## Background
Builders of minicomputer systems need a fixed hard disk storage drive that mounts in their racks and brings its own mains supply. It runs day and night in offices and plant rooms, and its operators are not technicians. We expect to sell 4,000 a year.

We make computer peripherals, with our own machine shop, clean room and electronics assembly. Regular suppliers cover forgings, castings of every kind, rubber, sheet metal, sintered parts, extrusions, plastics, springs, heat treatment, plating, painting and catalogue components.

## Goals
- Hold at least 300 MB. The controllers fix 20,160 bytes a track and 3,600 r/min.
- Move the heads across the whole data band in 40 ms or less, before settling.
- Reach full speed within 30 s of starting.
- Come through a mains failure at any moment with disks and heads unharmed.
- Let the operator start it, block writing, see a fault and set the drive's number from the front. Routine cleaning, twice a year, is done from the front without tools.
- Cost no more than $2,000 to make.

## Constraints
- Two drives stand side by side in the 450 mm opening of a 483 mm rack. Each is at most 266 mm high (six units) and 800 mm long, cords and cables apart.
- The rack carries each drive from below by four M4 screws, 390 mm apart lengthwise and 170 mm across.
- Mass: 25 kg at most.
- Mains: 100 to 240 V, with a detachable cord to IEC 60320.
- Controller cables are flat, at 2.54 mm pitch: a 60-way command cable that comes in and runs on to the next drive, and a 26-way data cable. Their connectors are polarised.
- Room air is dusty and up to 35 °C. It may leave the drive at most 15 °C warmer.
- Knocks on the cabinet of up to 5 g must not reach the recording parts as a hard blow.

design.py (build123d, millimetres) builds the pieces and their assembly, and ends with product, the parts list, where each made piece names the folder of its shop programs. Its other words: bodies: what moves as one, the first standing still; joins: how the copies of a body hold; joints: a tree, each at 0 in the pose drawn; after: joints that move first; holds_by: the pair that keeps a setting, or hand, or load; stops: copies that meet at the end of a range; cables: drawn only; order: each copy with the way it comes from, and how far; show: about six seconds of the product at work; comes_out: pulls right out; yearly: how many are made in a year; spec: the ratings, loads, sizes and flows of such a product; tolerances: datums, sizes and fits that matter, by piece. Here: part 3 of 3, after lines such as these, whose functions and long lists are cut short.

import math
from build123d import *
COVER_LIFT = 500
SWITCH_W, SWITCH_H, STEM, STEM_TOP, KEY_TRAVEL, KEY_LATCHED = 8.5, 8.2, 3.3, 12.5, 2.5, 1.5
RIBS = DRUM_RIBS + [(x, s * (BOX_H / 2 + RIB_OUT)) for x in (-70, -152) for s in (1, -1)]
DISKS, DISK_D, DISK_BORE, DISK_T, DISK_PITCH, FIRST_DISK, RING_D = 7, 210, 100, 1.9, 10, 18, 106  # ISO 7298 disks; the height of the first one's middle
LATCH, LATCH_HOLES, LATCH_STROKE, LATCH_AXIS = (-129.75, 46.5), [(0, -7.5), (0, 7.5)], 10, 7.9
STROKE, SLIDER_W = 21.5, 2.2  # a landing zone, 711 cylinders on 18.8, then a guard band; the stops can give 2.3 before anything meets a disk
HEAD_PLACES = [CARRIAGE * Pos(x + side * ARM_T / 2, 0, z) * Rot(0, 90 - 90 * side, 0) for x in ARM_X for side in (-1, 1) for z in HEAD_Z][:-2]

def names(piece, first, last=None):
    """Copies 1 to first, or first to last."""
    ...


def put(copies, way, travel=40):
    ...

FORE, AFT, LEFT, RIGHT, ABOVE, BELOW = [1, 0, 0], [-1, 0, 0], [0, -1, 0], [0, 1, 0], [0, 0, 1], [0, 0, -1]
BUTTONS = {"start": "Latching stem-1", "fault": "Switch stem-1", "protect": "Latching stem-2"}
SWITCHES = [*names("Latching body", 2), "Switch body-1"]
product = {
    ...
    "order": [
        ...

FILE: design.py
        {"group": "rear bridge", "steps": [put("Mount bridge-1", ABOVE), put(names("Mount nut", 2), BELOW, 60)]},
        {"group": "front bridge", "steps": [put("Mount bridge-2", ABOVE), put(names("Mount nut", 3, 4), BELOW, 60)]},
        {"group": "rear", "steps": [put("Rear panel-1", ABOVE), put([*names("Large nut", 4), "Earth stud-3"], AFT)]},
        {"group": "angle", "steps": [put("Board angle-1", AFT), put(names("Short standoff", 3, 4), RIGHT)]},
        {"group": "front", "steps": [put("Front wall-1", ABOVE), put([*names("Large nut", 5, 8), *names("Standoff", 9, 10)], AFT), put(names("Standoff", 7, 8), FORE), put("@angle", AFT)]},
        *[put(f"@{group}", ABOVE, 60) for group in ("rear bridge", "front bridge", "rear", "front", "partition")],

        put(["Grommet-1", "Edge trim-1"], AFT, 10), put(names("Cable tie", 2), RIGHT, 20), *[put(f"{piece}-3", FORE, 14) for piece in ("Earth terminal", "Lock washer", "Earth nut")],
        put(["Amplifier board-1", "Display board-1"], AFT, 20),
        put(names("Board screw", 8), AFT, 25),
        put(["Fan frame-1", "Fan rotor-1"], FORE, 20),
        put("Finger guard-1", FORE, 10),
        put(names("Fan screw", 4), FORE, 60),
        {"group": "supply", "steps": [
            put("Supply case-1", ABOVE), {"put": [*names("Case standoff", 2), "Pilot stud-1"], "path": [[-11, 0, 0], [0, 25, 0], [60, 0, 0]]},
            {"put": [*names("Case standoff", 3, 4), "Pilot stud-2"], "path": [[-11, 0, 0], [0, -25, 0], [60, 0, 0]]}, {"put": names("Small nut", 9, 12), "path": [[5, 0, 0], [0, 25, 0], [80, 0, 0]]},
            put(names("Earth stud", 2), AFT), *[put(names(piece, 2), FORE, 14) for piece in ("Earth terminal", "Lock washer", "Earth nut")],
            {"put": ["Supply unit-1"], "path": [[5, 0, 0], [0, 20, 0], [100, 0, 0]]}, put(names("Unit screw", 4), AFT), put("Mains inlet-1", AFT),
            {"group": "ports", "steps": [put("IO plate-1", AFT), put([*names("A connector", 2), "B connector-1"], FORE), put(names("Port screw", 5, 10), AFT)]},
            put("@ports", AFT), put(names("Port screw", 4), AFT), put("RF gasket-1", FORE)]},
        put("@supply", AFT),
        {"put": names("Case screw", 4), "path": [[60, 0, 0], [0, 0, 260]]},
        {"group": "module", "steps": [
            put("Housing-1", LEFT), put(names("Plate dowel", 2), AFT),
            {"group": "shaft", "steps": [put("Spindle-1", LEFT), put(["Bearing outer ring-2", "Bearing inner ring-2"], RIGHT, 110)]},
            put("@shaft", RIGHT, 140), put("Bearing sleeve-1", RIGHT, 100), put(["Bearing outer ring-1", "Bearing inner ring-1"], RIGHT, 60),
            put("Disk hub-1", LEFT, 100), put(["Wave washer-1", "Ground ball-1"], RIGHT), put("Key-1", FORE, 8), put("Rotor hub-1", RIGHT), put("Spindle nut-1", RIGHT),
            put(["Motor stator-1", "Motor rotor-1"], RIGHT),
            *[put(piece, LEFT, 100) for pair in zip(names("Disk", DISKS), names("Spacer ring", DISKS - 1) + ["Disk clamp-1"]) for piece in pair],
            put(names("Clamp screw", 6), LEFT), put("Balance screw-1", LEFT), put("Balance screw-2", RIGHT),  # the pack is spun and balanced to grade G1
            put(["Feed-through-1", "Power feed-through-1"], RIGHT), put("Recirculation filter-1", LEFT, 100),
            {"group": "actuator", "steps": [
                put("Actuator plate-1", FORE), put("Yoke-1", AFT), put(["Pole-1", *names("Rail", 2)], FORE, 80), put("Magnet-1", FORE, 70), put([*names("Crash stop", 2), "Plate gasket-1"], FORE, 70),
                {"group": "head carriage", "steps": [
                    put("Carriage-1", FORE), put([*names("Ball bush", 2), *names("Arm dowel", 2)], FORE), put("Head arm-1", FORE), put(names("Arm screw", 4), AFT),
                    {"group": "coil", "steps": [put("Bobbin-1", AFT), put("Voice coil-1", FORE, 90)]}, put("@coil", AFT), put(names("Bobbin screw", 2), AFT, 90),
                    put(names("Preamp washer", 2), FORE, 60), put("Preamp board-1", FORE, 60), put(names("Preamp screw", 2), FORE, 60), put(names("Head", len(HEAD_PLACES)), ABOVE, 60)]},
                put("@head carriage", FORE, 120), put(names("Crash stop", 3, 4), FORE), put(names("Stop washer", 2), FORE), put(names("Stop screw", 2), FORE)]},
            put(["Latch solenoid-1", "Latch plunger-1"], LEFT, 100), put(names("Sealing washer", 2), RIGHT), put(names("Latch screw", 2), RIGHT),
            put("@actuator", AFT, 110), put(names("Plate screw", 6), AFT),  # a comb holds the heads clear as they pass the disks' rims
            put("Cover gasket-1", LEFT),
            {"group": "lid", "steps": [put("Module cover-1", LEFT), put("Breather filter-1", RIGHT)]},
            put("@lid", LEFT), put(names("Module screw", len(RIBS)), LEFT),
            {"group": "shield", "steps": [put("Motor shield-1", RIGHT), put(["Small nut-13", *names("Snubber", 3)], RIGHT),
                                          {"group": "leaf", "steps": [put("Ground spring-1", LEFT), put("Ground brush-1", LEFT)]}, put("@leaf", LEFT), put("Spring screw-1", LEFT)]},
            put("@shield", RIGHT), put("Earth terminal-4", RIGHT), put(names("Shield screw", 3), RIGHT),
            put("Handle-1", FORE), put(names("Washer", 2), FORE), put(names("Handle screw", 2), FORE),
            put("Retaining bar-1", AFT, 80), put(names("Washer", 3, 4), AFT), put(names("Bar screw", 2), AFT)]},
        # The shut module goes on the servo writer, which writes the servo surface through the module's own head
        put(names("Shock mount", 4), ABOVE),
        put("@module", ABOVE, 260),
        put(names("Mount washer", 4), ABOVE, 15), put(names("Mount screw", 4), ABOVE, 15),
        {"group": "backplane", "steps": [put("Motherboard-1", LEFT), put([*names("Board spacer", 8), "Control socket-1", "IO socket-1"], LEFT)]},
        {"put": ["@backplane"], "path": [[0, -2, 0], [-10, 0, 0], [0, 0, 240]]},
        put(names("Board screw", 15, 18), LEFT),
        {"group": "bracket", "steps": [put("Top bracket-1", ABOVE), put(names("Standoff", 11, 14), BELOW), put(names("Short standoff", 5, 6), RIGHT)]},
        put("@bracket", ABOVE), put(names("Bracket screw", 2), ABOVE), put(names("Board screw", 19, 20), LEFT),
        *[step for side in ("Control", "IO") for step in ({"group": side, "steps": [put(f"{side} board-1", LEFT), put(f"{side} header-1", RIGHT)]},
                                                          {"put": [f"@{side}"], "path": [[0, -5.2, 0], [0, 0, 15], [0, -40, 0]]})],
        put(names("Board screw", 21, 28), LEFT),
        put("Read write board-1", ABOVE), put(names("Board screw", 11, 14), ABOVE),
        {"group": "controls", "steps": [put("Operator board-1", FORE), put([*SWITCHES, *BUTTONS.values(), "Address header-1"], FORE), put(names("Lens", 3), FORE)]},
        put("@controls", FORE), put(names("Board screw", 9, 10), FORE),
        put("Front panel-1", FORE), put(names("Panel screw", 4), FORE), put("Air filter-1", FORE), put("Filter insert-1", FORE),
        {"group": "address", "steps": [put("Address plug-1", FORE), put("Address socket-1", AFT)]}, put("@address", FORE),
        put(names("Cover screw", 3), LEFT), put(names("Cover screw", 4, 6), RIGHT), put("Top cover-1", ABOVE, 230),
        put(["Cord connector-1", "Mains plug-1"], AFT),
    ],
    "show": [{"move": {"start": KEY_TRAVEL}, "seconds": 0.4}, {"move": {"start": KEY_LATCHED}, "seconds": 0.3}, {"light": True, "seconds": 0.3},
             {"move": {"spin": 720, "blow": 720, "unlatch": LATCH_STROKE}, "seconds": 1.5, "steady": True},
             {"move": {"spin": 1440, "blow": 1440, "seek": STROKE}, "seconds": 1.5, "steady": True},
             {"move": {"spin": 2160, "blow": 2160, "seek": 0}, "seconds": 1.5, "steady": True}, {"move": {"cover": -COVER_LIFT, "unlatch": 0}, "seconds": 1.5}],
}
product["pieces"]["Ground spring"]["flexible"] = True
